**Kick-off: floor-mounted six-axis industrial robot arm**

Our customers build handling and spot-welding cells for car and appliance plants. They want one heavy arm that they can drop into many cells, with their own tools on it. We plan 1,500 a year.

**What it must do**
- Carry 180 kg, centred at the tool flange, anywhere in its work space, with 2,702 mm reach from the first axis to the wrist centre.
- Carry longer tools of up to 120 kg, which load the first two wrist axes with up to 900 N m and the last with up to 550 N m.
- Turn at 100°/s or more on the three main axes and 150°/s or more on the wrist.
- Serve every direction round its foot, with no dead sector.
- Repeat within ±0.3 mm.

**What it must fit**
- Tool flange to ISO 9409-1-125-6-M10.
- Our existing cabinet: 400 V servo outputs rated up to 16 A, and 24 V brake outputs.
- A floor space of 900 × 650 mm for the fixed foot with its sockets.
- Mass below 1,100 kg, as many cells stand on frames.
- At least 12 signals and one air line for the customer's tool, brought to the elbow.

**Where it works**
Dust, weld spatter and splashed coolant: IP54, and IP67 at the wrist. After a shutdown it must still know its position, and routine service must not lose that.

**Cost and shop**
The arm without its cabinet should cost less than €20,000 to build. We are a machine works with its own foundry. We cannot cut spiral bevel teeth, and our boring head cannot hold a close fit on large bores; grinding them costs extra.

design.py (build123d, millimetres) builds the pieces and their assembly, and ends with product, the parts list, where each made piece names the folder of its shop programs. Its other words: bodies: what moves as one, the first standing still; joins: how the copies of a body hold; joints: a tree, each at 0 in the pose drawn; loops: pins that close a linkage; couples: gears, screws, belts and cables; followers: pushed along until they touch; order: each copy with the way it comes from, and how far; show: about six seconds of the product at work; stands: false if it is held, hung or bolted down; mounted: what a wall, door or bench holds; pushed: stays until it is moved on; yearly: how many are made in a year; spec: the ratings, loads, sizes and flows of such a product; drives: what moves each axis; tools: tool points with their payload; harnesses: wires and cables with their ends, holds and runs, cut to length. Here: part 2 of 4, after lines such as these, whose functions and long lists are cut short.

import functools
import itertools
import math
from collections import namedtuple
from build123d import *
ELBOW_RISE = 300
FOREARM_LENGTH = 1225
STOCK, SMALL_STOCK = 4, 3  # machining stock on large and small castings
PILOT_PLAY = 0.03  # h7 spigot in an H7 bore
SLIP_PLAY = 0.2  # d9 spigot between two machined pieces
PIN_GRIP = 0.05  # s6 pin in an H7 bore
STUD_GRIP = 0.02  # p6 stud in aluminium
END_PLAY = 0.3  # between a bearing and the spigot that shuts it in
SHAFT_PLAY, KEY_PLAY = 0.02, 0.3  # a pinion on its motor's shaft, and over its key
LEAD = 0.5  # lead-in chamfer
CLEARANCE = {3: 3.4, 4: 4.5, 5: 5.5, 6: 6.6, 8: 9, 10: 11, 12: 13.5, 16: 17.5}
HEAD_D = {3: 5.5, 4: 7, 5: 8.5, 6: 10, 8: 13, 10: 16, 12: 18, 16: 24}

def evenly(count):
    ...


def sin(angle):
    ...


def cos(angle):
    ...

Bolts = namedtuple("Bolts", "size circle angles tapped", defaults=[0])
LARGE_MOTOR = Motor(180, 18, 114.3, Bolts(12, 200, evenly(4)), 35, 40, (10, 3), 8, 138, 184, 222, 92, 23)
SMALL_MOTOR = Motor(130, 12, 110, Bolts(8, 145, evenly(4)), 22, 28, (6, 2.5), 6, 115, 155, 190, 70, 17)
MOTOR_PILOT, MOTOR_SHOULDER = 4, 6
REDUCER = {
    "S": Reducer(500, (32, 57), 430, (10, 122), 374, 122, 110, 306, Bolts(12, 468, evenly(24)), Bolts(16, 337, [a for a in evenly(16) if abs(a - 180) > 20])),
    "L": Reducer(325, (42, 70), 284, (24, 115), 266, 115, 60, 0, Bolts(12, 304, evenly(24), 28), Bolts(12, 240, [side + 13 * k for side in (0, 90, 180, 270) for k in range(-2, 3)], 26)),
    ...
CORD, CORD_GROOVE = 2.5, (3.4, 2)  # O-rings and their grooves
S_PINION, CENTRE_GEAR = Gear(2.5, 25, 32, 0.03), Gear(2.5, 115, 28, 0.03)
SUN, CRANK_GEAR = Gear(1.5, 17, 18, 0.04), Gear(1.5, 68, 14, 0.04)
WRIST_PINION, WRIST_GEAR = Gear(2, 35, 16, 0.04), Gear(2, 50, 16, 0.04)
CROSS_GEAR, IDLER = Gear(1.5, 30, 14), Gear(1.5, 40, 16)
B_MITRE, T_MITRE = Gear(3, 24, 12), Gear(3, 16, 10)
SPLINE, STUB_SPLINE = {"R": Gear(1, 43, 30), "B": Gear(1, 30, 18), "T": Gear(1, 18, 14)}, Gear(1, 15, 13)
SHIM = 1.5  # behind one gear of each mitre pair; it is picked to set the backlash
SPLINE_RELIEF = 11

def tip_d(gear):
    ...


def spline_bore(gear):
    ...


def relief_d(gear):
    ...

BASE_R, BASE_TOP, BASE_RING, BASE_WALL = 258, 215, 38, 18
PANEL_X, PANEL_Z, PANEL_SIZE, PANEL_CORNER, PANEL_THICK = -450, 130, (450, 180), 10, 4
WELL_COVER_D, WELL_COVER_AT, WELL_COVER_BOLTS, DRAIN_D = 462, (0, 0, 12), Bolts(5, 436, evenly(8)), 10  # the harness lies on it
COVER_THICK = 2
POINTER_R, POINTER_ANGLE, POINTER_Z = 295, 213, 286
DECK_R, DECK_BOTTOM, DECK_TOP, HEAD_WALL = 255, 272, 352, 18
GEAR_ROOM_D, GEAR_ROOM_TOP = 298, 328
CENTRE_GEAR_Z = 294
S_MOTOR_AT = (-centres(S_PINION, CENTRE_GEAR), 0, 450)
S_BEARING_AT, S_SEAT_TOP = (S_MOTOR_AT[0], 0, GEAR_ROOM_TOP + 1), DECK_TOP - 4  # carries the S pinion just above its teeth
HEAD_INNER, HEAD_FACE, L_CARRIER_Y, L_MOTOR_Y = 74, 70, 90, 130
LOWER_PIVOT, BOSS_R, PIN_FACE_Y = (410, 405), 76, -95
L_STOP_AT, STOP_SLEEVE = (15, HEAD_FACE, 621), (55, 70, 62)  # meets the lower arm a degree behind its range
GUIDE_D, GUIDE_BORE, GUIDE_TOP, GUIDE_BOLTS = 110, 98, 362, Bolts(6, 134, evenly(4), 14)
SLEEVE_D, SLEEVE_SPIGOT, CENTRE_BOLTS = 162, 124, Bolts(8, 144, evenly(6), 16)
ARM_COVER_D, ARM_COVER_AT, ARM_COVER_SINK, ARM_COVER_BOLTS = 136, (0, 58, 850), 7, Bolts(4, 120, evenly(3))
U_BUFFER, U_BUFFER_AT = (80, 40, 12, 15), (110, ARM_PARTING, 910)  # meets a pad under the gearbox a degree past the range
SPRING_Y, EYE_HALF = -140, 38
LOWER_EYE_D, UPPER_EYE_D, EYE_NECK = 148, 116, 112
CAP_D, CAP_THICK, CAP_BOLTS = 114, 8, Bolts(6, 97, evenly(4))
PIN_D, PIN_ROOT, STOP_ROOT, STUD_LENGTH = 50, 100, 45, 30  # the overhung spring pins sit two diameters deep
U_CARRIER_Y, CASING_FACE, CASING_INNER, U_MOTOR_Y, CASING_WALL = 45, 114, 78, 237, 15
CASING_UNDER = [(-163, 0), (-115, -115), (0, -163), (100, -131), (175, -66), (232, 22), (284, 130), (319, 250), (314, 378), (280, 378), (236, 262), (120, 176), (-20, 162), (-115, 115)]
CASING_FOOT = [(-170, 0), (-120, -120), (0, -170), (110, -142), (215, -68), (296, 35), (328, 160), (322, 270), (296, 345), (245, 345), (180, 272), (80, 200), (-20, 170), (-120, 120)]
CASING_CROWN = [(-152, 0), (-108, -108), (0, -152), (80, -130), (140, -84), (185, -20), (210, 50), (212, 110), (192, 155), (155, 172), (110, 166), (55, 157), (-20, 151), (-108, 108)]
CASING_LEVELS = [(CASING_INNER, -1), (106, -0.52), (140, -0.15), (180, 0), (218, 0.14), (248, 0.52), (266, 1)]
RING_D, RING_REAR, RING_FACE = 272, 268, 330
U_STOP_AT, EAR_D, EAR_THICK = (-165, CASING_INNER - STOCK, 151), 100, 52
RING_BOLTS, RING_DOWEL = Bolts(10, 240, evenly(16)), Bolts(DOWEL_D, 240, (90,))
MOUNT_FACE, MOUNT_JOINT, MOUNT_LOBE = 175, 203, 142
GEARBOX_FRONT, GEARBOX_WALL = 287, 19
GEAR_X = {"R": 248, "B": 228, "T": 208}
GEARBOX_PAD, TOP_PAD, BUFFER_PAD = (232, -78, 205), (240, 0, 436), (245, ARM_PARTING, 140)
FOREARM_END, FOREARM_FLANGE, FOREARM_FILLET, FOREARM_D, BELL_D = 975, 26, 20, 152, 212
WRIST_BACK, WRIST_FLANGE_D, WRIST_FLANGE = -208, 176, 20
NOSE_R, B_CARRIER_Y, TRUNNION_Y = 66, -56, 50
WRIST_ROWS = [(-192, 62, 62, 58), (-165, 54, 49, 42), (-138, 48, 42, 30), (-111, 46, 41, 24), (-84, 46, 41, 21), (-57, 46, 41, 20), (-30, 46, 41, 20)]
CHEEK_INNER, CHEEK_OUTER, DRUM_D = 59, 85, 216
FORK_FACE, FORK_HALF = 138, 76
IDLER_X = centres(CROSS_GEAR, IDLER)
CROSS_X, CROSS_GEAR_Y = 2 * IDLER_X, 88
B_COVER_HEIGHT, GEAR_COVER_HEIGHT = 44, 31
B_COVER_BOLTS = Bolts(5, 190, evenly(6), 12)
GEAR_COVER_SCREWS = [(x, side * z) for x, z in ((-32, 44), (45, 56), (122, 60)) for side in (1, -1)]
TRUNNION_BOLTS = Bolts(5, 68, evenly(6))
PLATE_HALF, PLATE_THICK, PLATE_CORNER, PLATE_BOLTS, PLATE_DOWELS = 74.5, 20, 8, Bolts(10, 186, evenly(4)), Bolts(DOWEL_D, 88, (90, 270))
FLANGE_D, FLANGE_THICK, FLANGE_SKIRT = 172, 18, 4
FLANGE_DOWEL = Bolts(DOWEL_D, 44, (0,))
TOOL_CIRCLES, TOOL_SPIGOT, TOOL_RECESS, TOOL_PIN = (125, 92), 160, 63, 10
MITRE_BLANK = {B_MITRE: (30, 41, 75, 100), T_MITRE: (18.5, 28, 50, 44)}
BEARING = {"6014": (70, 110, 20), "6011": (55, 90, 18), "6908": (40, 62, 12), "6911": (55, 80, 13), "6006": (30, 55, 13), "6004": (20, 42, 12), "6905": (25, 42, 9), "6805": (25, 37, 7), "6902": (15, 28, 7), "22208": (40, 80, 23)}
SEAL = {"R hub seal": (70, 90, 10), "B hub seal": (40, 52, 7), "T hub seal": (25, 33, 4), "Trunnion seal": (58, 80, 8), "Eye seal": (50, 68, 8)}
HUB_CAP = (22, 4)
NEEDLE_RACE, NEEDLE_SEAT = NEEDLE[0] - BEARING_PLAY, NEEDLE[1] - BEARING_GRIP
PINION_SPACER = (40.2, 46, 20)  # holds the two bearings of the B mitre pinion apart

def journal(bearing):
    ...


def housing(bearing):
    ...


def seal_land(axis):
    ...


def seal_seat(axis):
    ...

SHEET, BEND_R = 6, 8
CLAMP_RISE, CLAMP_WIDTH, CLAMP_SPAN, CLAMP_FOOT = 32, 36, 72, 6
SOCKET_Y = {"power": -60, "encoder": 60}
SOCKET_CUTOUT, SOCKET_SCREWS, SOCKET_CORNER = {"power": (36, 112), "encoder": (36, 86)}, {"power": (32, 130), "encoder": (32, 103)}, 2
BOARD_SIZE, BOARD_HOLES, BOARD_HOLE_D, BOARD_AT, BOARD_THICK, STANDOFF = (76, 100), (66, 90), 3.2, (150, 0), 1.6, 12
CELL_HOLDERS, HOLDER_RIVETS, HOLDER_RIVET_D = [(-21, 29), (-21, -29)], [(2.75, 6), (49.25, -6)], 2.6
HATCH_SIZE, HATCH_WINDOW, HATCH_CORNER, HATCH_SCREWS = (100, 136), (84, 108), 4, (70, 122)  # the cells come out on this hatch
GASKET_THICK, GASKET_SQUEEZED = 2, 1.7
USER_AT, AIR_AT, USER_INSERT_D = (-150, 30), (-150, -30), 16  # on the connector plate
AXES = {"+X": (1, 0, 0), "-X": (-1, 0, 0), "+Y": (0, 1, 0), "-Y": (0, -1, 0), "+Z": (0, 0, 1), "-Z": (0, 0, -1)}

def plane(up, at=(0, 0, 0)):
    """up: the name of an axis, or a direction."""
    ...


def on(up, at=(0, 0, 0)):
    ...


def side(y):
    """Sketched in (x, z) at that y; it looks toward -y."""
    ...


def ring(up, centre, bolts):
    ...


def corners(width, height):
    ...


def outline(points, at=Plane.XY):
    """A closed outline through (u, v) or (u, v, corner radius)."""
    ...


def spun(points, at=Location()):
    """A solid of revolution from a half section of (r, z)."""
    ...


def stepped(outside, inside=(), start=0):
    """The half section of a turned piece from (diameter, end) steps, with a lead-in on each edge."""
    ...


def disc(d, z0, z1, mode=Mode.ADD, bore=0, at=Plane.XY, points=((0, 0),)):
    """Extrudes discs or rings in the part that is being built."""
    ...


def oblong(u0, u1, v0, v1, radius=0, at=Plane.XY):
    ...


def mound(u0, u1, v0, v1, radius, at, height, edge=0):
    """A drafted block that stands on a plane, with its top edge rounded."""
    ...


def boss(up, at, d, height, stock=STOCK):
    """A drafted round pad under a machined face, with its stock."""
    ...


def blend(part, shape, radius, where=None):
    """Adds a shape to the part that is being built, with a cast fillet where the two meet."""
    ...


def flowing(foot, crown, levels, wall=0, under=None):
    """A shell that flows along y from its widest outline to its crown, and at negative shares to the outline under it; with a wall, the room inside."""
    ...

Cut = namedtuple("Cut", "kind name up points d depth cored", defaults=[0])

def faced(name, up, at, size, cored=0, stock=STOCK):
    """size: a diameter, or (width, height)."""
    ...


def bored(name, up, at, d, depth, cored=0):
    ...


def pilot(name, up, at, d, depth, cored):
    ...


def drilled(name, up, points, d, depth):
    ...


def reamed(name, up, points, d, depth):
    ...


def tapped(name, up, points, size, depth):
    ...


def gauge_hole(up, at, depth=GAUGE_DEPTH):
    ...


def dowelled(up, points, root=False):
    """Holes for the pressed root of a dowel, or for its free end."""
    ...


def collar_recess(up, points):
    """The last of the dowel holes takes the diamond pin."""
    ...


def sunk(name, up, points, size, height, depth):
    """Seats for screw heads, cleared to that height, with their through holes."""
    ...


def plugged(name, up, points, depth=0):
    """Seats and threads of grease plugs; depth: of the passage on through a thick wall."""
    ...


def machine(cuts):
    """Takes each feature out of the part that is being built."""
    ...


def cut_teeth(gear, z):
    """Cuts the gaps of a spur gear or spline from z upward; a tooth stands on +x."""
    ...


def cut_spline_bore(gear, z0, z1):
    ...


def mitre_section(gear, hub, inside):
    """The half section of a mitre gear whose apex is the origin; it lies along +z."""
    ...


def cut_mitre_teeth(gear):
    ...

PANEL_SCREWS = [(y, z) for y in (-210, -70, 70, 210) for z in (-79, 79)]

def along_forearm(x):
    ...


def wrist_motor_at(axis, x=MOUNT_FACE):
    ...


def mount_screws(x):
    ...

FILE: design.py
def mount_outline(inset, x):
    _, y, z = wrist_motor_at("B")
    half, radius = MOUNT_LOBE / 2 - inset, max(24 - inset, 12)
    flank = [(half, wrist_motor_at("R")[2] - half, radius), (half, z - half, 10 + inset), (y + half, z - half, radius), (y + half, z + half, radius)]
    return outline(flank + [(-p[0], *p[1:]) for p in flank[::-1]], Plane.YZ.offset(x))


U_ROOM_Y, U_VENT_AT = 200, (-108, U_MOTOR_Y - 1, 0)
CASING_WINDOW = (190, 100)
FOREARM_SPIGOT, TAIL_ROOT, STUD_PILOT = 8 - END_PLAY, 12, 13
INPUT_BEARING_X = RING_FACE - FOREARM_SPIGOT - END_PLAY - 2 * BEARING["6014"][2]
MOUNT_SCREWS, MOUNT_SEAT = {"R": (30, 300, 240, 150), "T": (240, 150, 60), "B": (120, 30, 300)}, MOUNT_FACE + 10  # sunk under the motors
MOUNT_DOWELS = [(MOUNT_JOINT, 0, z) for z in (154, 413)]
ELBOW_BRACKET_SCREWS = [(GEARBOX_PAD[0] + x, GEARBOX_PAD[1], GEARBOX_PAD[2] + z) for x, z in corners(36, 36)]
GEARBOX_OUTLET_AT, GEARBOX_INLET_AT = (248, 135, 388), (248, -135, 340)
CASING_CUTS = [
    bored("flange seat", "-Y", (0, CASING_INNER, 0), REDUCER["U"].flange_d + 3, CASING_FACE - CASING_INNER, 244),
    bored("case pilot", "-Y", (0, CASING_FACE, 0), REDUCER["U"].body_d, 42, REDUCER["U"].body_d - 2 * STOCK),
    tapped("U case", "-Y", ring("-Y", (0, CASING_FACE, 0), REDUCER["U"].case_bolts), 10, 23),
    faced("stop pad", "-Y", U_STOP_AT, EAR_D + 10),
    bored("stop pin seat", "-Y", U_STOP_AT, PIN_D, EAR_THICK + 1, PIN_D - 2 * STOCK),
    faced("bracket pad", "-Y", GEARBOX_PAD, 70),
    tapped("bracket", "-Y", ELBOW_BRACKET_SCREWS, 6, 14),
    *plugged("grease inlet", "-Y", [GEARBOX_INLET_AT], GEARBOX_WALL),
    faced("motor face", "+Y", (0, U_MOTOR_Y, 0), 250, 100),
    bored("motor pilot", "+Y", (0, U_MOTOR_Y, 0), LARGE_MOTOR.pilot, U_MOTOR_Y - U_ROOM_Y + 1, 106),
    tapped("U motor", "+Y", ring("+Y", (0, U_MOTOR_Y, 0), LARGE_MOTOR.bolts), 12, 25),
    *plugged("grease hole", "+Y", [U_VENT_AT], U_MOTOR_Y - U_ROOM_Y + 2),
    *plugged("grease outlet", "+Y", [GEARBOX_OUTLET_AT], GEARBOX_WALL),
    faced("forearm face", "+X", along_forearm(RING_FACE), RING_D + 10, 96),
    bored("bearing seat", "+X", along_forearm(RING_FACE), housing("6014"), RING_FACE - INPUT_BEARING_X, 100),
    bored("gear passage", "+X", along_forearm(INPUT_BEARING_X), tip_d(WRIST_GEAR) + 1, INPUT_BEARING_X - RING_REAR + 1, 100),
    tapped("forearm", "+X", ring("+X", along_forearm(RING_FACE), RING_BOLTS), 10, 25),
    dowelled("+X", ring("+X", along_forearm(RING_FACE), RING_DOWEL), root=True),
    faced("mount face", "-X", (MOUNT_JOINT, 0, wrist_motor_at("B")[2]), (286, MOUNT_LOBE + 12), stock=3 * STOCK),
    faced("mount face", "-X", (MOUNT_JOINT, -8, 232), (MOUNT_LOBE + 19, 196)),
    tapped("mount", "-X", mount_screws(MOUNT_JOINT), 8, 19),
    dowelled("-X", MOUNT_DOWELS, root=True),
]
CASING_JIG = [gauge_hole("-X", (-165, 95, 0)), tapped("equipment", "+Z", [(TOP_PAD[0], y, TOP_PAD[2]) for y in (-40, 40)], 8, 16)]


def casing_room():
    with BuildPart() as room:
        add(flowing(CASING_FOOT, CASING_CROWN, CASING_LEVELS, CASING_WALL, CASING_UNDER))
        disc(324, 0, 300, Mode.SUBTRACT, at=plane("+Y"))
        extrude(outline([(0, 196), (96, 196), (128, 250), (150, 272), (150, 450), (0, 450)], Plane.YZ), 400, mode=Mode.SUBTRACT)
        add(mound(MOUNT_JOINT + GEARBOX_WALL, RING_REAR + 4, 170, 281, 16, side(160), 160 - CASING_INNER, 12))  # reaches in under the gearbox
    return room.part


def gearbox_casting():
    """The box that carries the forearm's ring all round."""
    face, rear = RING_FACE + STOCK, MOUNT_JOINT - STOCK
    with BuildPart() as box:
        extrude(mount_outline(0, rear), GEARBOX_FRONT - rear)
        fillet(box.faces().sort_by(Axis.X)[-1].edges(), 9)
        add(spun([(0, RING_REAR), (RING_D / 2, RING_REAR, 18), (RING_D / 2, face), (0, face)], on("+X", along_forearm(0))))
        extrude(oblong(MOUNT_JOINT + 1, GEARBOX_FRONT - 1, BUFFER_PAD[2] + 5, ELBOW_RISE + 10, 9, side(130)), 90)
        add(boss("-Y", GEARBOX_PAD, 64, 12))
        add(boss("-Z", BUFFER_PAD, U_BUFFER[0], 12, 0))
        add(mound(-28, 50, -60, 60, 12, plane("+Z", TOP_PAD).offset(-20), 20, 3))
    return box.part


@functools.cache
def casing_casting():
    face, seat, axis = RING_FACE + STOCK, REDUCER["U"].body_d / 2 - STOCK, plane("+X", along_forearm(0))
    with BuildPart() as casing:
        add(flowing(CASING_FOOT, CASING_CROWN, CASING_LEVELS, under=CASING_UNDER))
        add(gearbox_casting())
        ear = Vector(U_STOP_AT[0], U_STOP_AT[2])
        with BuildSketch(side(CASING_INNER)) as web:
            SlotCenterPoint(0.75 * ear, ear, EAR_D)
        extrude(web.sketch, U_STOP_AT[1] + EAR_THICK - CASING_INNER, dir=AXES["+Y"])
        add(boss("-Y", U_STOP_AT, EAR_D - 6, 16))
        disc(PIN_D - 2 * STOCK, -EAR_THICK, STOCK, Mode.SUBTRACT, at=plane("-Y", U_STOP_AT))
        floor = U_MOTOR_Y + STOCK
        pocket, shelf = REDUCER["U"].flange_d / 2 - 2, CASING_FACE - STOCK
        add(spun([(0, 60), (pocket, 60), (pocket, shelf), (seat, shelf), (seat, U_ROOM_Y, 6), (53, U_ROOM_Y), (53, floor), (132, floor, 5), (138, 280), (0, 280)], on("+Y")), mode=Mode.SUBTRACT)
        # the gear room, and the groove between the ring and the hub of the input bearings
        room = extrude(mount_outline(GEARBOX_WALL, MOUNT_JOINT - STOCK), RING_REAR - MOUNT_JOINT + STOCK, mode=Mode.PRIVATE)
        add(room.fillet(5, room.faces().sort_by(Axis.X)[-1].edges()), mode=Mode.SUBTRACT)
        disc(100, RING_REAR - 2, face, Mode.SUBTRACT, at=axis)
        add(spun([(72, GEARBOX_FRONT + 3, 10), (100, GEARBOX_FRONT + 3, 10), (103, face), (70, face)], axis.location), mode=Mode.SUBTRACT)
        disc(60, -CASING_WALL - 4, 1, Mode.SUBTRACT, at=side(CASING_INNER), points=[CASING_WINDOW])  # core hole
    return casing.part


def make_elbow_casing():
    with BuildPart() as casing:
        add(casing_casting())
        add(casing_room(), mode=Mode.SUBTRACT)
        machine(CASING_CUTS + CASING_JIG)
    return casing.part


# ================================================================ wrist motor mount
MOUNT_CUTS = [
    faced("motor face", "-X", (MOUNT_FACE, 0, ELBOW_RISE - 16), (300, 300), stock=SMALL_STOCK),
    *[pilot("motor pilot", "-X", wrist_motor_at(axis), SMALL_MOTOR.pilot, MOTOR_PILOT + 2, 96) for axis in "RBT"],
    tapped("motors", "-X", [p for axis in "RBT" for p in ring("-X", wrist_motor_at(axis), SMALL_MOTOR.bolts)], 8, 19),
    *sunk("casing", "-X", mount_screws(MOUNT_SEAT), 8, MOUNT_SEAT - MOUNT_FACE, MOUNT_JOINT - MOUNT_SEAT + 0.5),
    faced("joint face", "+X", (MOUNT_JOINT, 0, ELBOW_RISE - 16), (300, 300), stock=SMALL_STOCK),
    bored("tail stud", "+X", along_forearm(MOUNT_JOINT), STUD_PILOT, TAIL_ROOT + 1),
    collar_recess("+X", MOUNT_DOWELS),
    dowelled("+X", MOUNT_DOWELS),
]


@functools.cache
def mount_casting():
    rear, front = MOUNT_FACE - SMALL_STOCK, MOUNT_JOINT + SMALL_STOCK
    with BuildPart() as mount:
        loft([mount_outline(-1, rear), mount_outline(0, front)], ruled=True)
        add([spun([(0, rear), (48, rear), (49.5, front), (0, front)], on("+X", wrist_motor_at(axis, 0))) for axis in "RBT"], mode=Mode.SUBTRACT)
    return mount.part


def make_motor_mount():
    with BuildPart() as mount:
        add(mount_casting())
        machine(MOUNT_CUTS)
    return mount.part


# ================================================================ forearm, along z from the casing's face
TUBE_LENGTH = FOREARM_END - RING_FACE
FOREARM_PAD = (0, 90, 104)
FOREARM_CUTS = [
    faced("reducer face", "+Z", (0, 0, TUBE_LENGTH), BELL_D + 10, 160, SMALL_STOCK),
    pilot("case pilot", "+Z", (0, 0, TUBE_LENGTH), REDUCER["R"].body_d, 44, REDUCER["R"].body_d - 2 * SMALL_STOCK),
    tapped("R case", "+Z", ring("+Z", (0, 0, TUBE_LENGTH), REDUCER["R"].case_bolts), 8, 23),
    faced("equipment pad", "+Y", FOREARM_PAD, (60, 110), stock=SMALL_STOCK),
    tapped("equipment", "+Y", [(0, FOREARM_PAD[1], FOREARM_PAD[2] + z) for z in (-25, 25)], 8, 14),
    drilled("casing", "-Z", ring("-Z", (0, 0, 0), RING_BOLTS), CLEARANCE[10], FOREARM_FLANGE + 1),
    *[hole("-Z", ring("+Z", (0, 0, 0), RING_DOWEL)) for hole in (collar_recess, dowelled)],
]
FOREARM_JIG = [gauge_hole("+Y", (0, BELL_D / 2, TUBE_LENGTH - 12))]
FOREARM_FLANGE_D, FOREARM_ROOT_D, FOREARM_BORE = RING_D - 4, 166, 82
FOREARM_COLLAR = (FOREARM_ROOT_D + 3, FOREARM_FLANGE + FOREARM_FILLET + 2)  # diameter and end of the turned root
FOREARM_SEAL_Z = SEAL["R hub seal"][2] + LEAD - FOREARM_SPIGOT


def forearm_section(stock):
    flange, root, tube, bell = FOREARM_FLANGE_D / 2 + stock, FOREARM_ROOT_D / 2, FOREARM_D / 2, BELL_D / 2
    spigot, end, seat = (BEARING["6014"][1] - PILOT_PLAY) / 2 + stock, TUBE_LENGTH + SMALL_STOCK, REDUCER["R"].body_d / 2 - SMALL_STOCK
    collar, tip, bore, seal = FOREARM_COLLAR[0] / 2 + stock, -FOREARM_SPIGOT - stock, FOREARM_BORE / 2, seal_seat("R") / 2
    outside = [(spigot - LEAD, tip), (spigot, tip + LEAD), (spigot, -stock), (flange, -stock), (flange, FOREARM_FLANGE + stock - LEAD), (flange - LEAD, FOREARM_FLANGE + stock), (collar, FOREARM_FLANGE + stock, FOREARM_FILLET - stock),
               (collar, FOREARM_COLLAR[1]), *[(collar - stock, FOREARM_COLLAR[1])] * bool(stock), (root, FOREARM_COLLAR[1] + 8), (root, 152, 20), (tube, 167, 20), (tube, 545, 20), (bell, 566, 10), (bell, end)]
    inside = [(seat, end), (seat, 580, 10), (tube - 12, 555, 30), (tube - 12, 50, 20), (bore, 20)]
    mouth = [(bore, tip)] if stock else [(bore, FOREARM_SEAL_Z), (seal, FOREARM_SEAL_Z), (seal, tip + LEAD), (seal + LEAD, tip)]
    return outside + inside + mouth


def forearm_casting(stock=SMALL_STOCK):
    with BuildPart() as forearm:
        revolve(outline(forearm_section(stock), Plane.XZ), Axis.Z)
        add(mound(-19, 19, -44, 44, 10, plane("+Y", FOREARM_PAD).offset(-14), 14 + SMALL_STOCK))
    return forearm.part


def make_forearm():
    with BuildPart() as forearm:
        add(forearm_casting(stock=0))
        machine(FOREARM_CUTS + FOREARM_JIG)
    return forearm.part


# ================================================================ wrist base
END_CAP_D, END_CAP_X = 80, 43  # closes the bore that the mitre pinions go in by
PINION_BEARING_X, MITRE_PLUG_AT = 47, (0, 0, NOSE_R - 4)
PINION_SPACER_X = PINION_BEARING_X + BEARING["6908"][2]
PINION_SEAL_X = PINION_SPACER_X + PINION_SPACER[2] + BEARING["6908"][2] + 1
WRIST_SCREW_X = WRIST_BACK + WRIST_FLANGE - 1
WRIST_BASE_CUTS = [
    faced("flange", "-X", (WRIST_BACK, 0, 0), WRIST_FLANGE_D + 10, 50, SMALL_STOCK),
    bored("carrier pilot", "-X", (WRIST_BACK, 0, 0), REDUCER["R"].spigot, 6.5, 72),
    Cut("face", "cap recess", "+X", [(END_CAP_X + 8, 0, 0)], END_CAP_D + 4, NOSE_R - END_CAP_X - 7, END_CAP_D - 8),
    bored("gear room", "+X", (END_CAP_X + 8, 0, 0), END_CAP_D, END_CAP_X + 8 + 44, END_CAP_D - 2 * SMALL_STOCK),
    bored("bearing seat", "+X", (-44, 0, 0), housing("6908"), PINION_SEAL_X - 45, 54),
    bored("seal seat", "+X", (1 - PINION_SEAL_X, 0, 0), seal_seat("B"), SEAL["B hub seal"][2] + 1, 46),
    Cut("spot", "R carrier", "+X", ring("+X", (WRIST_SCREW_X, 0, 0), REDUCER["R"].carrier_bolts), 18.5, 4),
    drilled("R carrier", "-X", ring("-X", (WRIST_BACK, 0, 0), REDUCER["R"].carrier_bolts), CLEARANCE[10], WRIST_FLANGE),
    faced("reducer face", "-Y", (0, B_CARRIER_Y, 0), 2 * NOSE_R + 10, 66, SMALL_STOCK),
    bored("carrier pilot", "-Y", (0, B_CARRIER_Y, 0), REDUCER["B"].spigot, 36, REDUCER["B"].spigot - 2 * SMALL_STOCK),
    tapped("B carrier", "-Y", ring("-Y", (0, B_CARRIER_Y, 0), REDUCER["B"].carrier_bolts), 10, 19),
    faced("trunnion face", "+Y", (0, TRUNNION_Y, 0), 2 * NOSE_R + 10, 44, SMALL_STOCK),
    bored("trunnion pilot", "+Y", (0, TRUNNION_Y, 0), 54, 26, 48),
    tapped("trunnion", "+Y", ring("+Y", (0, TRUNNION_Y, 0), TRUNNION_BOLTS), 5, 8),
    *plugged("grease hole", "+Z", [MITRE_PLUG_AT], 24),
]
WRIST_BASE_JIG = [gauge_hole("+Z", (WRIST_BACK + WRIST_FLANGE / 2, 0, WRIST_FLANGE_D / 2)), gauge_hole("+Z", (0, 38, NOSE_R))]


@functools.cache
def wrist_base_casting():
    back, right, left = WRIST_BACK - SMALL_STOCK, B_CARRIER_Y - SMALL_STOCK, TRUNNION_Y + SMALL_STOCK
    with BuildPart() as wrist:
        loft([oblong(-w, w, -h, h, r, Plane.YZ.offset(x)) for x, w, h, r in WRIST_ROWS])
        blend(wrist, spun([(0, back), (WRIST_FLANGE_D / 2, back), (WRIST_FLANGE_D / 2, WRIST_BACK + WRIST_FLANGE, 2), (0, WRIST_BACK + WRIST_FLANGE)], on("+X")), 6)
        blend(wrist, spun([(0, right), (NOSE_R - 1.5, right), (NOSE_R, 0, 400), (NOSE_R - 1.5, left), (0, left)], on("+Y")), 6)
        extrude(outline([(-190, 84), (-135, 40), (-135, -40), (-190, -84)]), 4, both=True)  # side ribs
        room = END_CAP_D / 2 - SMALL_STOCK
        add(spun([(0, back), (36, back), (36, -180), (27, -140), (27, -120), (23, -110), (23, 1 - PINION_SEAL_X), (27, 1 - PINION_SEAL_X), (27, -44), (room, -44), (room, 80), (0, 80)], on("+X")), mode=Mode.SUBTRACT)
        disc(REDUCER["B"].spigot - 2 * SMALL_STOCK, 20, 70, Mode.SUBTRACT, at=side(0))
        disc(48, -70, -24, Mode.SUBTRACT, at=side(0))
    return wrist.part


def make_wrist_base():
    with BuildPart() as wrist:
        add(wrist_base_casting())
        machine(WRIST_BASE_CUTS + WRIST_BASE_JIG)
    return wrist.part


# ================================================================ wrist fork and its covers
KEEPER_SCREWS = [(CROSS_X, CHEEK_OUTER, z) for z in (-33, 33)]
FORK_BORE, T_VENT_AT = 56, (116, 1 - CHEEK_OUTER, 0)
FORK_CUTS = [
    faced("reducer face", "-Y", (15, -CHEEK_OUTER, 0), (270, 236), stock=SMALL_STOCK),
    bored("case pilot", "-Y", (0, -CHEEK_OUTER, 0), REDUCER["B"].body_d, CHEEK_OUTER - CHEEK_INNER + 1, REDUCER["B"].body_d - 2 * SMALL_STOCK),
    tapped("B case", "-Y", ring("-Y", (0, -CHEEK_OUTER, 0), REDUCER["B"].case_bolts), 8, 15),
    *plugged("grease hole", "-Y", [T_VENT_AT], 58),
    faced("cover face", "+Y", (36, CHEEK_OUTER, 0), (236, 176), stock=SMALL_STOCK),
    bored("support bearing", "+Y", (0, CHEEK_OUTER, 0), housing("6911"), CHEEK_OUTER - CHEEK_INNER + 1, 74),
    bored("cross shaft bearings", "+Y", (CROSS_X, CHEEK_OUTER, 0), housing("6006"), 2 * BEARING["6006"][2], 45),
    bored("mitre room", "+Y", (CROSS_X, CHEEK_INNER, 0), 51, CHEEK_INNER - 6, 45),
    bored("idler pilot", "+Y", (IDLER_X, CHEEK_OUTER, 0), STUD_PILOT, 5),
    tapped("idler", "+Y", [(IDLER_X, CHEEK_OUTER - 5, 0)], 8, 13),
    tapped("keepers", "+Y", KEEPER_SCREWS, 6, 13),
    tapped("cover", "+Y", [(x, CHEEK_OUTER, z) for x, z in GEAR_COVER_SCREWS], 6, 11),
    faced("front face", "+X", (FORK_FACE, 0, 0), (196, 196), stock=SMALL_STOCK),
    bored("mitre room", "+X", (FORK_FACE, 0, 0), FORK_BORE, 36, FORK_BORE - 2 * SMALL_STOCK),
    tapped("plate", "+X", ring("+X", (FORK_FACE, 0, 0), PLATE_BOLTS), 10, 21),
    dowelled("+X", ring("+X", (FORK_FACE, 0, 0), PLATE_DOWELS), root=True),
]
FORK_JIG = [gauge_hole("+Z", (0, (CHEEK_INNER + CHEEK_OUTER) / 2, NOSE_R + 1))]


def cheek(radius, front, half, at):
    """Round about the B axis, with straight flanks out to the front face."""
    angle = math.degrees(math.atan2(half, front) + math.acos(radius / math.hypot(front, half)))
    x, z = radius * cos(angle), radius * sin(angle)
    with BuildSketch() as sketch:
        with BuildLine():
            ThreePointArc((x, z), (-radius, 0), (x, -z))
            Polyline((x, -z), (front, -half), (front, half), (x, z))
        make_face()
        fillet(sketch.vertices().group_by(Axis.X)[-1], 6)
    return at * sketch.sketch


@functools.cache
def fork_casting():
    front, outer = FORK_FACE + SMALL_STOCK, CHEEK_OUTER + SMALL_STOCK
    with BuildPart() as fork:
        extrude(cheek(DRUM_D / 2, front, FORK_HALF, side(-CHEEK_INNER)), outer - CHEEK_INNER, dir=AXES["-Y"])
        extrude(cheek(NOSE_R, front, FORK_HALF + 1, side(CHEEK_INNER)), outer - CHEEK_INNER, dir=AXES["+Y"])
        # the bridge is a wedge, so that it clears the neck at both ends of B
        extrude(outline([(front, -FORK_HALF + 2), (front, FORK_HALF - 2), (126, FORK_HALF - 2, 8), (59, 0, 33), (126, -FORK_HALF + 2, 8)], side(0)), CHEEK_INNER, both=True)
        disc(REDUCER["B"].body_d - 2 * SMALL_STOCK, CHEEK_INNER - 1, outer, Mode.SUBTRACT, at=side(0))
        disc(74, -outer, -CHEEK_INNER, Mode.SUBTRACT, at=side(0))
        disc(45, -outer, -6, Mode.SUBTRACT, at=side(0), points=[(CROSS_X, 0)])
        disc(FORK_BORE - 2 * SMALL_STOCK, FORK_FACE - 36, front, Mode.SUBTRACT, at=Plane.YZ)
    return fork.part


def make_wrist_fork():
    with BuildPart() as fork:
        add(fork_casting())
        machine(FORK_CUTS + FORK_JIG)
    return fork.part

B_COVER_SEAT, B_PLUG_AT = 22, (10, 18, B_COVER_HEIGHT - 1.5)
B_COVER_CUTS = [
    faced("joint face", "-Z", (0, 0, 0), 220, 160, SMALL_STOCK),
    pilot("pilot", "-Z", (0, 0, 0), REDUCER["B"].body_d, 25, REDUCER["B"].body_d - 8),
    *sunk("screws", "+Z", ring("+Z", (0, 0, B_COVER_SEAT), B_COVER_BOLTS), 5, B_COVER_HEIGHT - B_COVER_SEAT, B_COVER_SEAT + 0.5),
    *plugged("grease hole", "+Z", [B_PLUG_AT]),
]


@functools.cache
def b_cover_casting():
    rim, seat, top = REDUCER["B"].flange_d / 2, REDUCER["B"].body_d / 2 - SMALL_STOCK, B_COVER_HEIGHT
    with BuildPart() as cover:
        add(spun([(seat, -SMALL_STOCK), (rim + 0.5, -SMALL_STOCK), (rim - 1.5, top - 2, 13), (40, top), (0, top), (0, top - 10), (36, top - 10), (40, top - 6), (66, top - 7), (seat - 1, 26)]))
    return cover.part


def make_reducer_cover():
    with BuildPart() as cover:
        add(b_cover_casting())
        machine(B_COVER_CUTS)
    return cover.part


GEAR_COVER_SEAT, T_PLUG_AT = 21, (78, 0, GEAR_COVER_HEIGHT + 2.5)
GEAR_COVER_CUTS = [
    faced("joint face", "-Z", (36, 0, 0), (226, 176), stock=SMALL_STOCK),
    *sunk("screws", "+Z", [(x, y, GEAR_COVER_SEAT) for x, y in GEAR_COVER_SCREWS], 6, GEAR_COVER_HEIGHT - GEAR_COVER_SEAT + 1, GEAR_COVER_SEAT + 0.5),
    *plugged("grease hole", "+Z", [T_PLUG_AT]),
]


@functools.cache
def gear_cover_casting():
    top = GEAR_COVER_HEIGHT
    with BuildPart() as cover:
        loft([cheek(NOSE_R - inset, FORK_FACE - 1 - inset, FORK_HALF - inset, Plane.XY.offset(z)) for inset, z in ((0, -SMALL_STOCK), (2, top))], ruled=True)
        fillet(cover.faces().sort_by(Axis.Z)[-1].edges(), 5)
        add(mound(30, 100, -22, 22, 16, Plane.XY.offset(top - 2), 6, 2))
        add(mound(-43, 131, -42, 42, 34, Plane.XY.offset(-SMALL_STOCK - 1), top - 1, 3), mode=Mode.SUBTRACT)
        add(mound(CROSS_X - 12, CROSS_X + 12, -47, 47, 10, Plane.XY.offset(-SMALL_STOCK - 1), 16, 3), mode=Mode.SUBTRACT)
        add(boss("+Z", (IDLER_X, 0, top - 1), 22, 8, 0), mode=Mode.SUBTRACT)
    return cover.part


def make_gear_cover():
    with BuildPart() as cover:
        add(gear_cover_casting())
        machine(GEAR_COVER_CUTS)
    return cover.part


# ================================================================ eyes of the gas spring: pivot along z, neck along x
def eye_cuts():
    seat, width = housing("22208"), BEARING["22208"][2]
    return [
        faced("inner face", "-Z", (0, 0, -EYE_HALF), LOWER_EYE_D + 6, 58, SMALL_STOCK),
        bored("seal seat", "-Z", (0, 0, -EYE_HALF), SEAL["Eye seal"][1], EYE_HALF - width / 2 + SMALL_STOCK + 1, 62),
        faced("cap face", "+Z", (0, 0, EYE_HALF), LOWER_EYE_D + 6, 68, SMALL_STOCK),
        bored("bearing seat", "+Z", (0, 0, EYE_HALF), seat, EYE_HALF + width / 2, 68),
        tapped("cap", "+Z", ring("+Z", (0, 0, EYE_HALF), CAP_BOLTS), 6, 15),
        faced("neck", "+X", (EYE_NECK, 0, 0), 100, stock=SMALL_STOCK + 2),
        tapped("spring", "+X", [(EYE_NECK, 0, 0)], 24, STUD_LENGTH + 4),
    ]


@functools.cache
def eye_casting(d, neck_d):
    half, end = EYE_HALF + SMALL_STOCK, EYE_NECK + SMALL_STOCK
    with BuildPart() as eye:
        add(spun([(0, -half), (d / 2 - 1.5, -half, 7), (d / 2, 0), (d / 2 - 1.5, half, 7), (0, half)]))
        add(spun([(0, 20), (neck_d / 2 - 1, 20), (neck_d / 2, end - 1, 2), (0, end + 1)], on("+X")))
        add(spun([(0, -half), (31, -half), (31, -8), (37, -8), (37, half), (0, half)]), mode=Mode.SUBTRACT)
    return eye.part


ROD_EYE, CYLINDER_EYE = (LOWER_EYE_D, 48), (UPPER_EYE_D, 56)


def make_rod_eye():
    with BuildPart() as eye:
        add(eye_casting(*ROD_EYE))
        machine(eye_cuts())
    return eye.part


def make_cylinder_eye():
    with BuildPart() as eye:
        add(eye_casting(*CYLINDER_EYE))
        machine(eye_cuts())
    return eye.part


# ================================================================ gears and shafts, all
def pinion_plan(motor, gear, teeth_at, hub, seat):
    """Half section, teeth and their place, counted from the motor's face; seat: where its end screw bears."""
    end = teeth_at + gear.width
    inside = [(motor.shaft + SHAFT_PLAY, motor.reach + 4), (CLEARANCE[motor.screw], seat)] + [(HEAD_D[motor.screw] + 1, end)] * (end > seat)
    return Pinion(motor, gear, teeth_at, seat, stepped([*hub, (tip_d(gear), end)], inside, MOTOR_SHOULDER))


Pinion = namedtuple("Pinion", "motor gear teeth_at seat section")
CRANK_GAP = 3  # between a carrier and its crank gears
S_TEETH = S_MOTOR_AT[2] - CENTRE_GEAR_Z - (CENTRE_GEAR.width + S_PINION.width) / 2
L_TEETH = L_MOTOR_Y - L_CARRIER_Y + REDUCER["L"].length + 1
U_TEETH = U_MOTOR_Y - U_CARRIER_Y - REDUCER["U"].length - 1 - SUN.width
CLIP_GROOVE, SMALL_CLIP_GROOVE = (52, 2.15), (28.6, 1.6)  # DIN 471, 55 x 2 and 30 x 1.5
S_CLIPS = [S_MOTOR_AT[2] - S_BEARING_AT[2] - z for z in (BEARING["6011"][2] + CLIP_GROOVE[1], 0)]
S_HUB = [(54, S_CLIPS[0] - 5), *[part for z in S_CLIPS for part in ((journal("6011"), z), (CLIP_GROOVE[0], z + CLIP_GROOVE[1]))], (journal("6011"), S_TEETH)]
PINION = {
    "S": pinion_plan(LARGE_MOTOR, S_PINION, S_TEETH, S_HUB, 64),
    "L": pinion_plan(LARGE_MOTOR, SUN, L_TEETH, [(52, 54), (tip_d(SUN), L_TEETH - 16), (relief_d(SUN), L_TEETH)], 64),
    "U": pinion_plan(LARGE_MOTOR, SUN, U_TEETH, [(52, 50), (relief_d(SUN), U_TEETH)], 64),
    **{axis: pinion_plan(SMALL_MOTOR, WRIST_PINION, x - MOUNT_FACE, [(38, x - MOUNT_FACE)], 39) for axis, x in GEAR_X.items()},
}


def pinion(axis):
    plan = PINION[axis]
    width, height = plan.motor.key
    with BuildPart() as gear:
        revolve(outline(plan.section, Plane.XZ), Axis.Z)
        extrude(oblong(0, plan.motor.shaft / 2 + height + KEY_PLAY, -width / 2, width / 2), plan.motor.reach, mode=Mode.SUBTRACT)  # DIN 6885 keyway
        cut_teeth(plan.gear, plan.teeth_at)
    return gear.part


def make_s_pinion():
    return pinion("S")


def make_l_input_gear():
    return pinion("L")


def make_u_input_gear():
    return pinion("U")


def make_r_pinion():
    return pinion("R")


def make_b_pinion():
    return pinion("B")


def make_t_pinion():
    return pinion("T")


CENTRE_WEB = 12
CENTRE_SECTION = stepped([(tip_d(CENTRE_GEAR), CENTRE_GEAR.width)], [(SLEEVE_SPIGOT, CENTRE_WEB), (240, CENTRE_GEAR.width)])
CENTRE_CUTS = [drilled("sleeve", "-Z", ring("-Z", (0, 0, 0), CENTRE_BOLTS), CLEARANCE[8], CENTRE_WEB + 0.5)]


def make_centre_gear():
    with BuildPart() as gear:
        revolve(outline(CENTRE_SECTION, Plane.XZ), Axis.Z)
        machine(CENTRE_CUTS)
        cut_teeth(CENTRE_GEAR, 0)
    return gear.part


# Each wrist input gear runs in bearings inside the one before it: hub steps, then the steps ahead of its spline.
WRIST_HUBS = {
    "R": ([(78, 34), (journal("6014"), 74), (seal_land("R"), 85)], [(housing("6908"), 12), (seal_seat("B"), 20), (47, 50)]),
    "B": ([(46, 20), (journal("6908"), 32), (seal_land("B"), 52)], [(housing("6805"), 14), (seal_seat("T"), 19)]),
    "T": ([(28, 20), (journal("6805"), 34), (seal_land("T"), 40)], [(housing("6902"), 7), (HUB_CAP[0], 12)]),
}
# A stud in the motor mount carries the last bearing and shuts the stack in.
TAIL_SECTION = stepped([(STUD_PILOT + STUD_GRIP, MOUNT_JOINT - GEAR_X["T"]), (19, -END_PLAY), (journal("6902"), BEARING["6902"][2])], start=MOUNT_JOINT - TAIL_ROOT - GEAR_X["T"])
WRIST_SECTION = {
    axis: stepped([(tip_d(WRIST_GEAR), WRIST_GEAR.width), *hub], [*seats, (spline_bore(SPLINE[axis]), hub[-1][1])])
    for axis, (hub, seats) in WRIST_HUBS.items()
}
WRIST_SPLINE = {axis: (seats[-1][1], hub[-1][1]) for axis, (hub, seats) in WRIST_HUBS.items()}


def wrist_gear(axis):
    with BuildPart() as gear:
        revolve(outline(WRIST_SECTION[axis], Plane.XZ), Axis.Z)
        cut_teeth(WRIST_GEAR, 0)
        cut_spline_bore(SPLINE[axis], *WRIST_SPLINE[axis])
    return gear.part


def make_r_gear():
    return wrist_gear("R")


def make_b_gear():
    return wrist_gear("B")


def make_t_gear():
    return wrist_gear("T")


# The three shafts float in their splines, between the hubs at their two ends.
END_FLOAT = 1
SHAFT_D, SHAFT_BORE = {"R": 45, "B": 32, "T": 22}, {"R": 35, "B": 24, "T": 12}
T_PINION_HUB = 70
SHAFT_STOP = {"R": FOREARM_LENGTH + WRIST_BACK - REDUCER["R"].length, "B": FOREARM_LENGTH - MITRE_BLANK[B_MITRE][3], "T": FOREARM_LENGTH - T_PINION_HUB}
SHAFT_START = {a: GEAR_X[a] + WRIST_SPLINE[a][1] + END_FLOAT - SPLINE_RELIEF - SPLINE[a].width for a in "RBT"}
SHAFT_LENGTH = {a: SHAFT_STOP[a] - END_FLOAT + SPLINE_RELIEF + SPLINE[a].width - SHAFT_START[a] for a in "RBT"}


def shaft_section(axis):
    spline, length = SPLINE[axis], SHAFT_LENGTH[axis]
    d, relief, shoulder_at = tip_d(spline), relief_d(spline), spline.width + SPLINE_RELIEF
    return stepped([(d, spline.width), (relief, shoulder_at), (SHAFT_D[axis], length - shoulder_at), (relief, length - spline.width), (d, length)], [(SHAFT_BORE[axis], length)])


def drive_shaft(axis):
    with BuildPart() as shaft:
        revolve(outline(shaft_section(axis), Plane.XZ), Axis.Z)
        cut_teeth(SPLINE[axis], 0)
        cut_teeth(SPLINE[axis], SHAFT_LENGTH[axis] - SPLINE[axis].width)
    return shaft.part


def make_r_tube():
    return drive_shaft("R")


def make_b_tube():
    return drive_shaft("B")


def make_t_shaft():
    return drive_shaft("T")


Mitre = namedtuple("Mitre", "gear spline spline_from section")
B_GEAR_HUB, T_HUB = 48, MITRE_BLANK[T_MITRE][3]
# Inside the B pinion, the T pinion runs in a ball bearing just behind its teeth and in a needle bearing ahead of its seal.
T_BEARING_X, T_SEAL_X = MITRE_BLANK[B_MITRE][0], T_PINION_HUB - 1 - SEAL["T hub seal"][2]
T_BEARING_END, NEEDLE_END, T_SEAL_END = T_BEARING_X + BEARING["6905"][2], T_SEAL_X - 1, T_SEAL_X + SEAL["T hub seal"][2]
B_PINION_HUB = [(52, 44), (PINION_SPACER[1], PINION_BEARING_X), (journal("6908"), PINION_SEAL_X - 1), (seal_land("B"), MITRE_BLANK[B_MITRE][3])]
MITRE = {
    "B pinion": Mitre(B_MITRE, SPLINE["B"], T_SEAL_END, mitre_section(B_MITRE, B_PINION_HUB, [(housing("6905"), T_BEARING_END), (NEEDLE_SEAT, T_SEAL_END), (spline_bore(SPLINE["B"]), MITRE_BLANK[B_MITRE][3])])),
    "B gear": Mitre(B_MITRE, STUB_SPLINE, MITRE_BLANK[B_MITRE][0], mitre_section(B_MITRE, [(32, B_GEAR_HUB - SHIM)], [(spline_bore(STUB_SPLINE), B_GEAR_HUB - SHIM)])),
    "T pinion": Mitre(T_MITRE, SPLINE["T"], 23, mitre_section(T_MITRE, [(28, T_BEARING_X), (journal("6905"), T_BEARING_END), (NEEDLE_RACE, NEEDLE_END), (seal_land("T"), T_PINION_HUB)], [(HUB_CAP[0], 23), (spline_bore(SPLINE["T"]), T_PINION_HUB)])),
    "T gear": Mitre(T_MITRE, STUB_SPLINE, MITRE_BLANK[T_MITRE][0], mitre_section(T_MITRE, [(25, T_HUB - SHIM)], [(spline_bore(STUB_SPLINE), T_HUB - SHIM)])),
}


def mitre_gear(plan):
    with BuildPart() as gear:
        revolve(outline(plan.section, Plane.XZ), Axis.Z)
        cut_mitre_teeth(plan.gear)
        cut_spline_bore(plan.spline, plan.spline_from, max(z for _, z in plan.section))
    return gear.part


def make_b_mitre_pinion():
    return mitre_gear(MITRE["B pinion"])


def make_b_mitre_gear():
    return mitre_gear(MITRE["B gear"])


def make_t_mitre_pinion():
    return mitre_gear(MITRE["T pinion"])


def make_t_mitre_gear():
    return mitre_gear(MITRE["T gear"])


SHIM_LAND = 1.2  # centres the shim
STUB_START = T_HUB - 1 - SPLINE_RELIEF - STUB_SPLINE.width
TRUNNION_END = 82
STUB_CUTS = [tapped("end screw", "-Z", [(0, 0, STUB_START)], 6, 13)]
CROSS_CLIP = [(25, CHEEK_INNER - 5), (journal("6006"), CHEEK_INNER - SMALL_CLIP_GROOVE[1]), (SMALL_CLIP_GROOVE[0], CHEEK_INNER)]  # the circlip passes the mitre's thrust to the bearings
CROSS_SECTION = {
    name: stepped([(tip_d(STUB_SPLINE), STUB_START + STUB_SPLINE.width), (relief_d(STUB_SPLINE), T_HUB - SHIM_LAND), (tip_d(STUB_SPLINE), T_HUB), *steps, (tip_d(CROSS_GEAR), CROSS_GEAR_Y + CROSS_GEAR.width)], start=STUB_START)
    for name, steps in (("first", [(journal("6004"), TRUNNION_END), (26, CROSS_GEAR_Y)]), ("second", [*CROSS_CLIP, (journal("6006"), CHEEK_OUTER), (36, CROSS_GEAR_Y)]))
}


def cross_shaft(name):
    with BuildPart() as shaft:
        revolve(outline(CROSS_SECTION[name], Plane.XZ), Axis.Z)
        machine(STUB_CUTS)
        cut_teeth(STUB_SPLINE, STUB_START)
        cut_teeth(CROSS_GEAR, CROSS_GEAR_Y)
    return shaft.part


def make_first_cross_shaft():
    return cross_shaft("first")


def make_second_cross_shaft():
    return cross_shaft("second")


IDLER_Y, IDLER_LIP = CROSS_GEAR_Y - 1, 2
IDLER_SECTION = stepped([(tip_d(IDLER), IDLER.width)], [(24, IDLER_LIP), (housing("6902"), IDLER.width)])
STUD_SECTION = stepped([(STUD_PILOT - PILOT_PLAY, CHEEK_OUTER), (19, IDLER_Y + IDLER_LIP), (journal("6902"), IDLER_Y + IDLER.width)], [(8.4, IDLER_Y + IDLER.width)], CHEEK_OUTER - 4)


def make_idler_gear():
    with BuildPart() as gear:
        revolve(outline(IDLER_SECTION, Plane.XZ), Axis.Z)
        cut_teeth(IDLER, 0)
    return gear.part


def turned(section, cuts=()):
    with BuildPart() as piece:
        revolve(outline(section, Plane.XZ), Axis.Z)
        if cuts:
            machine(cuts)
    return piece.part


def make_idler_stud():
    return turned(STUD_SECTION)


def make_tail_stud():
    return turned(TAIL_SECTION)


SPACER_SECTION = stepped([PINION_SPACER[1:]], [(PINION_SPACER[0], PINION_SPACER[2])])


def make_pinion_spacer():
    return turned(SPACER_SECTION)


TRUNNION_FLANGE, TRUNNION_SEAL_D, SUPPORT_Y, TRUNNION_TIP = 3.5, SEAL["Trunnion seal"][0], 67, 86.5
CLIP_Y = SUPPORT_Y + BEARING["6911"][2]
TRUNNION_SECTION = stepped([(54 - PILOT_PLAY, TRUNNION_Y), (78, TRUNNION_Y + TRUNNION_FLANGE), (TRUNNION_SEAL_D, SUPPORT_Y), (journal("6911"), CLIP_Y),
                            (CLIP_GROOVE[0], CLIP_Y + CLIP_GROOVE[1]), (journal("6911"), TRUNNION_TIP)],
                           [(housing("6004"), T_HUB + BEARING["6004"][2]), (36, TRUNNION_END - BEARING["6004"][2]), (housing("6004"), TRUNNION_TIP)], T_HUB)
TRUNNION_CUTS = [drilled("flange", "-Z", ring("-Z", (0, 0, TRUNNION_Y), TRUNNION_BOLTS), CLEARANCE[5], TRUNNION_FLANGE + 0.5)]


def make_trunnion():
    return turned(TRUNNION_SECTION, TRUNNION_CUTS)


GUIDE_FOOT = DECK_BOTTOM - REDUCER["S"].length
GUIDE_FLANGE, GUIDE_SEALS = 8, (40, (GEAR_ROOM_TOP + DECK_TOP) / 2 - GUIDE_FOOT)
GUIDE_GROOVES = [part for z in GUIDE_SEALS for part in ((GUIDE_D - SLIP_PLAY, z - CORD_GROOVE[0] / 2), (GUIDE_D - 2 * CORD_GROOVE[1], z + CORD_GROOVE[0] / 2))]
GUIDE_SECTION = stepped([(150, 0), *GUIDE_GROOVES, (GUIDE_D - SLIP_PLAY, GUIDE_TOP - GUIDE_FOOT)], [(GUIDE_BORE, GUIDE_TOP - GUIDE_FOOT)], -GUIDE_FLANGE)
GUIDE_CUTS = [drilled("flange", "-Z", ring("-Z", (0, 0, -GUIDE_FLANGE), GUIDE_BOLTS), CLEARANCE[6], GUIDE_FLANGE + 0.5)]


def make_guide_tube():
    return turned(GUIDE_SECTION, GUIDE_CUTS)


# ================================================================ tool flange and its reducer's plate
FLANGE_SEAT, PLATE_SEAT = 7.5, 6.5
FLANGE_SECTION = stepped([(FLANGE_D, FLANGE_THICK - 8), (TOOL_SPIGOT, FLANGE_THICK)], [(REDUCER["T"].carrier_d, 0), (0, FLANGE_THICK - 8), (TOOL_RECESS, FLANGE_THICK)], -FLANGE_SKIRT)
FLANGE_CUTS = [
    *sunk("T carrier", "+Z", ring("+Z", (0, 0, FLANGE_SEAT), REDUCER["T"].carrier_bolts), 10, FLANGE_THICK - FLANGE_SEAT, FLANGE_SEAT + 0.5),
    tapped("tool, outer circle", "+Z", ring("+Z", (0, 0, FLANGE_THICK), Bolts(10, TOOL_CIRCLES[0], evenly(6))), 10, 14),
    tapped("tool, inner circle", "+Z", ring("+Z", (0, 0, FLANGE_THICK), Bolts(10, TOOL_CIRCLES[1], range(0, 360, 60))), 10, 14),
    reamed("tool pin", "+Z", [(TOOL_CIRCLES[0] / 2, 0, FLANGE_THICK)], TOOL_PIN, 11),
]
FLANGE_JIG = [*[hole("-Z", ring("+Z", (0, 0, 0), FLANGE_DOWEL)) for hole in (collar_recess, dowelled)], gauge_hole("+Y", (0, FLANGE_D / 2, 3))]
PLATE_CUTS = [
    bored("case pilot", "+Z", (0, 0, PLATE_THICK), REDUCER["T"].body_d, 12.5, FORK_BORE),
    *sunk("T case", "-Z", ring("-Z", (0, 0, PLATE_SEAT), REDUCER["T"].case_bolts), 6, PLATE_SEAT, PLATE_THICK - PLATE_SEAT + 0.5),
    drilled("corners", "-Z", ring("-Z", (0, 0, 0), PLATE_BOLTS), CLEARANCE[10], PLATE_THICK + 0.5),
    collar_recess("-Z", ring("+Z", (0, 0, 0), PLATE_DOWELS)),
    reamed("dowels", "-Z", ring("-Z", (0, 0, 0), PLATE_DOWELS), PLATE_DOWELS.size, 9),
]
PLATE_JIG = [gauge_hole("+Y", (0, PLATE_HALF, PLATE_THICK / 2))]


def make_tool_flange():
    return turned(FLANGE_SECTION, FLANGE_CUTS + FLANGE_JIG)


def make_reducer_plate():
    with BuildPart() as plate:
        extrude(oblong(-PLATE_HALF, PLATE_HALF, -PLATE_HALF, PLATE_HALF, PLATE_CORNER), PLATE_THICK)
        disc(FORK_BORE, 0, PLATE_THICK, Mode.SUBTRACT)
        machine(PLATE_CUTS + PLATE_JIG)
    return plate.part


# ================================================================ pins and caps of the gas spring
PIN_END = PIN_FACE_Y - SPRING_Y + BEARING["22208"][2] / 2
PIN_SECTION = stepped([(PIN_D + PIN_GRIP, 0), (58, 5), (PIN_D, PIN_END - BEARING["22208"][2]), (journal("22208"), PIN_END)], start=-PIN_ROOT)
PIN_CUTS = [tapped("end screw", "+Z", [(0, 0, PIN_END)], 12, 24)]
CAP_SEAT = EYE_HALF + 3
CAP_SECTION = stepped([(BEARING["22208"][1] - SLIP_PLAY, EYE_HALF), (CAP_D, EYE_HALF + CAP_THICK)], [(70, EYE_HALF - 2), (0, EYE_HALF + CAP_THICK)], BEARING["22208"][2] / 2 + END_PLAY)
CAP_CUTS = sunk("screws", "+Z", ring("+Z", (0, 0, CAP_SEAT), CAP_BOLTS), 6, EYE_HALF + CAP_THICK - CAP_SEAT, 3.5)


def make_spring_pin():
    return turned(PIN_SECTION, PIN_CUTS)


def make_eye_cap():
    return turned(CAP_SECTION, CAP_CUTS)


# ================================================================ stop pins of L and U
STOP_SECTION = stepped([(PIN_D + PIN_GRIP, 0), (STOP_SLEEVE[0], STOP_SLEEVE[2]), (64, STOP_SLEEVE[2] + 8)], start=-STOP_ROOT)


def make_stop_pin():
    return turned(STOP_SECTION)


# ================================================================ sheet metal
# A leg: flat length, its two edges, holes as (along, across, size, tapped), and whether a square bend follows.
Leg = namedtuple("Leg", "length left right holes bend", defaults=[(), False])
ARM_CLAMP, GUARD_TILT, ELBOW_TILT, ELBOW_CLAMP = 103, 25, -12, 33
CLAMP_HOLES = (-CLAMP_SPAN / 2, CLAMP_SPAN / 2)
BRACKET = {
    "arm": [Leg(66, -45, 45, [(25, v, 9, False) for v in (-30, 30)], True), Leg(76, -45, 45, (), True),
            Leg(153, -45, 45, [(41, v, 16, False) for v in (-30, 30)] + [(ARM_CLAMP + u, 0, 6, True) for u in CLAMP_HOLES])],
    "mast": [Leg(44, -35, 35, [(18, v, 9, False) for v in (-20, 20)], True), Leg(7, -35, 35), Leg(48, -170, 35, [(22, v - 120, 6, True) for v in CLAMP_HOLES])],
    "guard": [Leg(122, -30, 30, [(17, v, 9, False) for v in (-16, 16)], True), Leg(7, -30, 30), Leg(104, -30, 100, [(48 + v * cos(GUARD_TILT), 25 - v * sin(GUARD_TILT), 6, True) for v in CLAMP_HOLES])],
    "elbow": [Leg(316, -48, 48, [(30 + u, v, 6.6, False) for u, v in corners(36, 36)] + [(284, -20, 20, False), (284, 22, 14, False)], True), Leg(ELBOW_CLAMP + 28, -48, 48, [(ELBOW_CLAMP + v * sin(ELBOW_TILT), v * cos(ELBOW_TILT), 6, True) for v in CLAMP_HOLES])],
    "pointer": [Leg(32, -24, 24, [(15, v, 6.6, False) for v in (-13, 13)], True), Leg(65, -24, 24)],
}
POINTER_JIG = [gauge_hole("+X", (BRACKET["pointer"][0].length + BEND_R + SHEET, 0, POINTER_Z - BASE_TOP))]
PANEL_HOLES = [
    *[(y, z, 6.6, False) for y, z in PANEL_SCREWS],
    *[(y + u, v, 4, True) for use, y in SOCKET_Y.items() for u, v in corners(*SOCKET_SCREWS[use])],
    *[(BOARD_AT[0] + u, BOARD_AT[1] + v, 4, True) for u, v in corners(*HATCH_SCREWS)],
    (*USER_AT, 20, False), (*AIR_AT, 14, False),
]
HATCH_HOLES = [(u, v, CLEARANCE[4], False) for u, v in corners(*HATCH_SCREWS)] + [(u, v, 3, True) for u, v in corners(*BOARD_HOLES)]


def leg_places(legs):
    places = [Location()]
    for leg in legs:
        places.append(places[-1] * Pos(leg.length, 0, 0) * (Pos(BEND_R + SHEET, 0, BEND_R + SHEET) * Rot(0, -90, 0) if leg.bend else Location()))
    return places


def bracket(legs):
    with BuildPart() as sheet:
        for leg, at in zip(legs, leg_places(legs)):
            extrude(oblong(0, leg.length, leg.left, leg.right, at=Plane(at)), SHEET)
            for u, v, d, _ in leg.holes:
                disc(d, 0, SHEET, Mode.SUBTRACT, at=Plane(at), points=[(u, v)])
            if leg.bend:
                revolve(at * oblong(leg.left, leg.right, 0, SHEET, at=Plane.YZ.offset(leg.length)), Axis((leg.length, 0, BEND_R + SHEET), AXES["-Y"]).located(at), 90)
    return sheet.part


def make_arm_bracket():
    return bracket(BRACKET["arm"])


def make_mast_bracket():
    return bracket(BRACKET["mast"])


def make_guard_bracket():
    return bracket(BRACKET["guard"])


def make_elbow_bracket():
    return bracket(BRACKET["elbow"])


def make_home_pointer():
    with BuildPart() as pointer:
        add(bracket(BRACKET["pointer"]))
        machine(POINTER_JIG)
    return pointer.part


def make_arm_cover():
    with BuildPart() as cover:
        disc(ARM_COVER_D, 0, COVER_THICK)
        bolt_holes(ARM_COVER_BOLTS, 0, COVER_THICK)
    return cover.part


def make_well_cover():
    with BuildPart() as cover:
        disc(WELL_COVER_D, 0, COVER_THICK, bore=DRAIN_D)
        bolt_holes(WELL_COVER_BOLTS, 0, COVER_THICK)
    return cover.part


def make_connector_plate():
    with BuildPart() as plate:
        with BuildSketch():
            RectangleRounded(*PANEL_SIZE, PANEL_CORNER)
            for use, y in SOCKET_Y.items():
                with Locations((y, 0)):
                    RectangleRounded(*SOCKET_CUTOUT[use], SOCKET_CORNER, mode=Mode.SUBTRACT)
            with Locations(BOARD_AT):
                RectangleRounded(*HATCH_WINDOW, HATCH_CORNER, mode=Mode.SUBTRACT)
            for u, v, d, _ in PANEL_HOLES:
                with Locations((u, v)):
                    Circle(d / 2, mode=Mode.SUBTRACT)
        extrude(amount=PANEL_THICK)
    return plate.part


def make_battery_hatch():
    with BuildPart() as hatch:
        with BuildSketch():
            RectangleRounded(*HATCH_SIZE, HATCH_CORNER)
            for u, v, d, _ in HATCH_HOLES:
                with Locations((u, v)):
                    Circle(d / 2, mode=Mode.SUBTRACT)
        extrude(amount=PANEL_THICK)
    return hatch.part


def make_hatch_gasket():
    with BuildPart() as gasket:
        with BuildSketch():
            RectangleRounded(*HATCH_SIZE, HATCH_CORNER)
            RectangleRounded(*HATCH_WINDOW, HATCH_CORNER, mode=Mode.SUBTRACT)
            with Locations(*corners(*HATCH_SCREWS)):
                Circle(CLEARANCE[4] / 2, mode=Mode.SUBTRACT)
        extrude(amount=GASKET_THICK)
    return gasket.part


def make_battery_board():
    with BuildPart() as board:
        with BuildSketch():
            Rectangle(*BOARD_SIZE)
            with Locations(*corners(*BOARD_HOLES)):
                Circle(BOARD_HOLE_D / 2, mode=Mode.SUBTRACT)
            with Locations(*CELL_HOLDERS), Locations(*HOLDER_RIVETS):
                Circle(HOLDER_RIVET_D / 2, mode=Mode.SUBTRACT)
        extrude(amount=BOARD_THICK)
    return board.part


# ================================================================ bought servo motors: flange face at z = 0, shaft up
RUN = 0.1  # running gap inside bought units, on the diameter
SOCKET_HEIGHT = 18


def motor_sockets(motor):
    """Mouths of the power and the encoder socket: on the brake's side on a large motor, on its back on a small one."""
    if motor is LARGE_MOTOR:
        return [on("+X", (motor.square / 2 + SOCKET_HEIGHT, y, -(motor.stator + motor.brake) / 2)) for y in (20, -20)]
    return [on("-Z", (0.35 * motor.square, y, -motor.brake - SOCKET_HEIGHT)) for y in (23, -23)]


def motor_outline(motor, z):
    half, cut = motor.square / 2 - 2, 0.15 * motor.square
    return outline([tuple(Vector(half, v).rotate(Axis.Z, a))[:2] + (6,) for a in (0, 90, 180, 270) for v in (-cut, cut)], Plane.XY.offset(z))


def face_groove(d, z=0):
    disc(d + CORD_GROOVE[0], z - CORD_GROOVE[1], z, Mode.SUBTRACT, d - CORD_GROOVE[0])
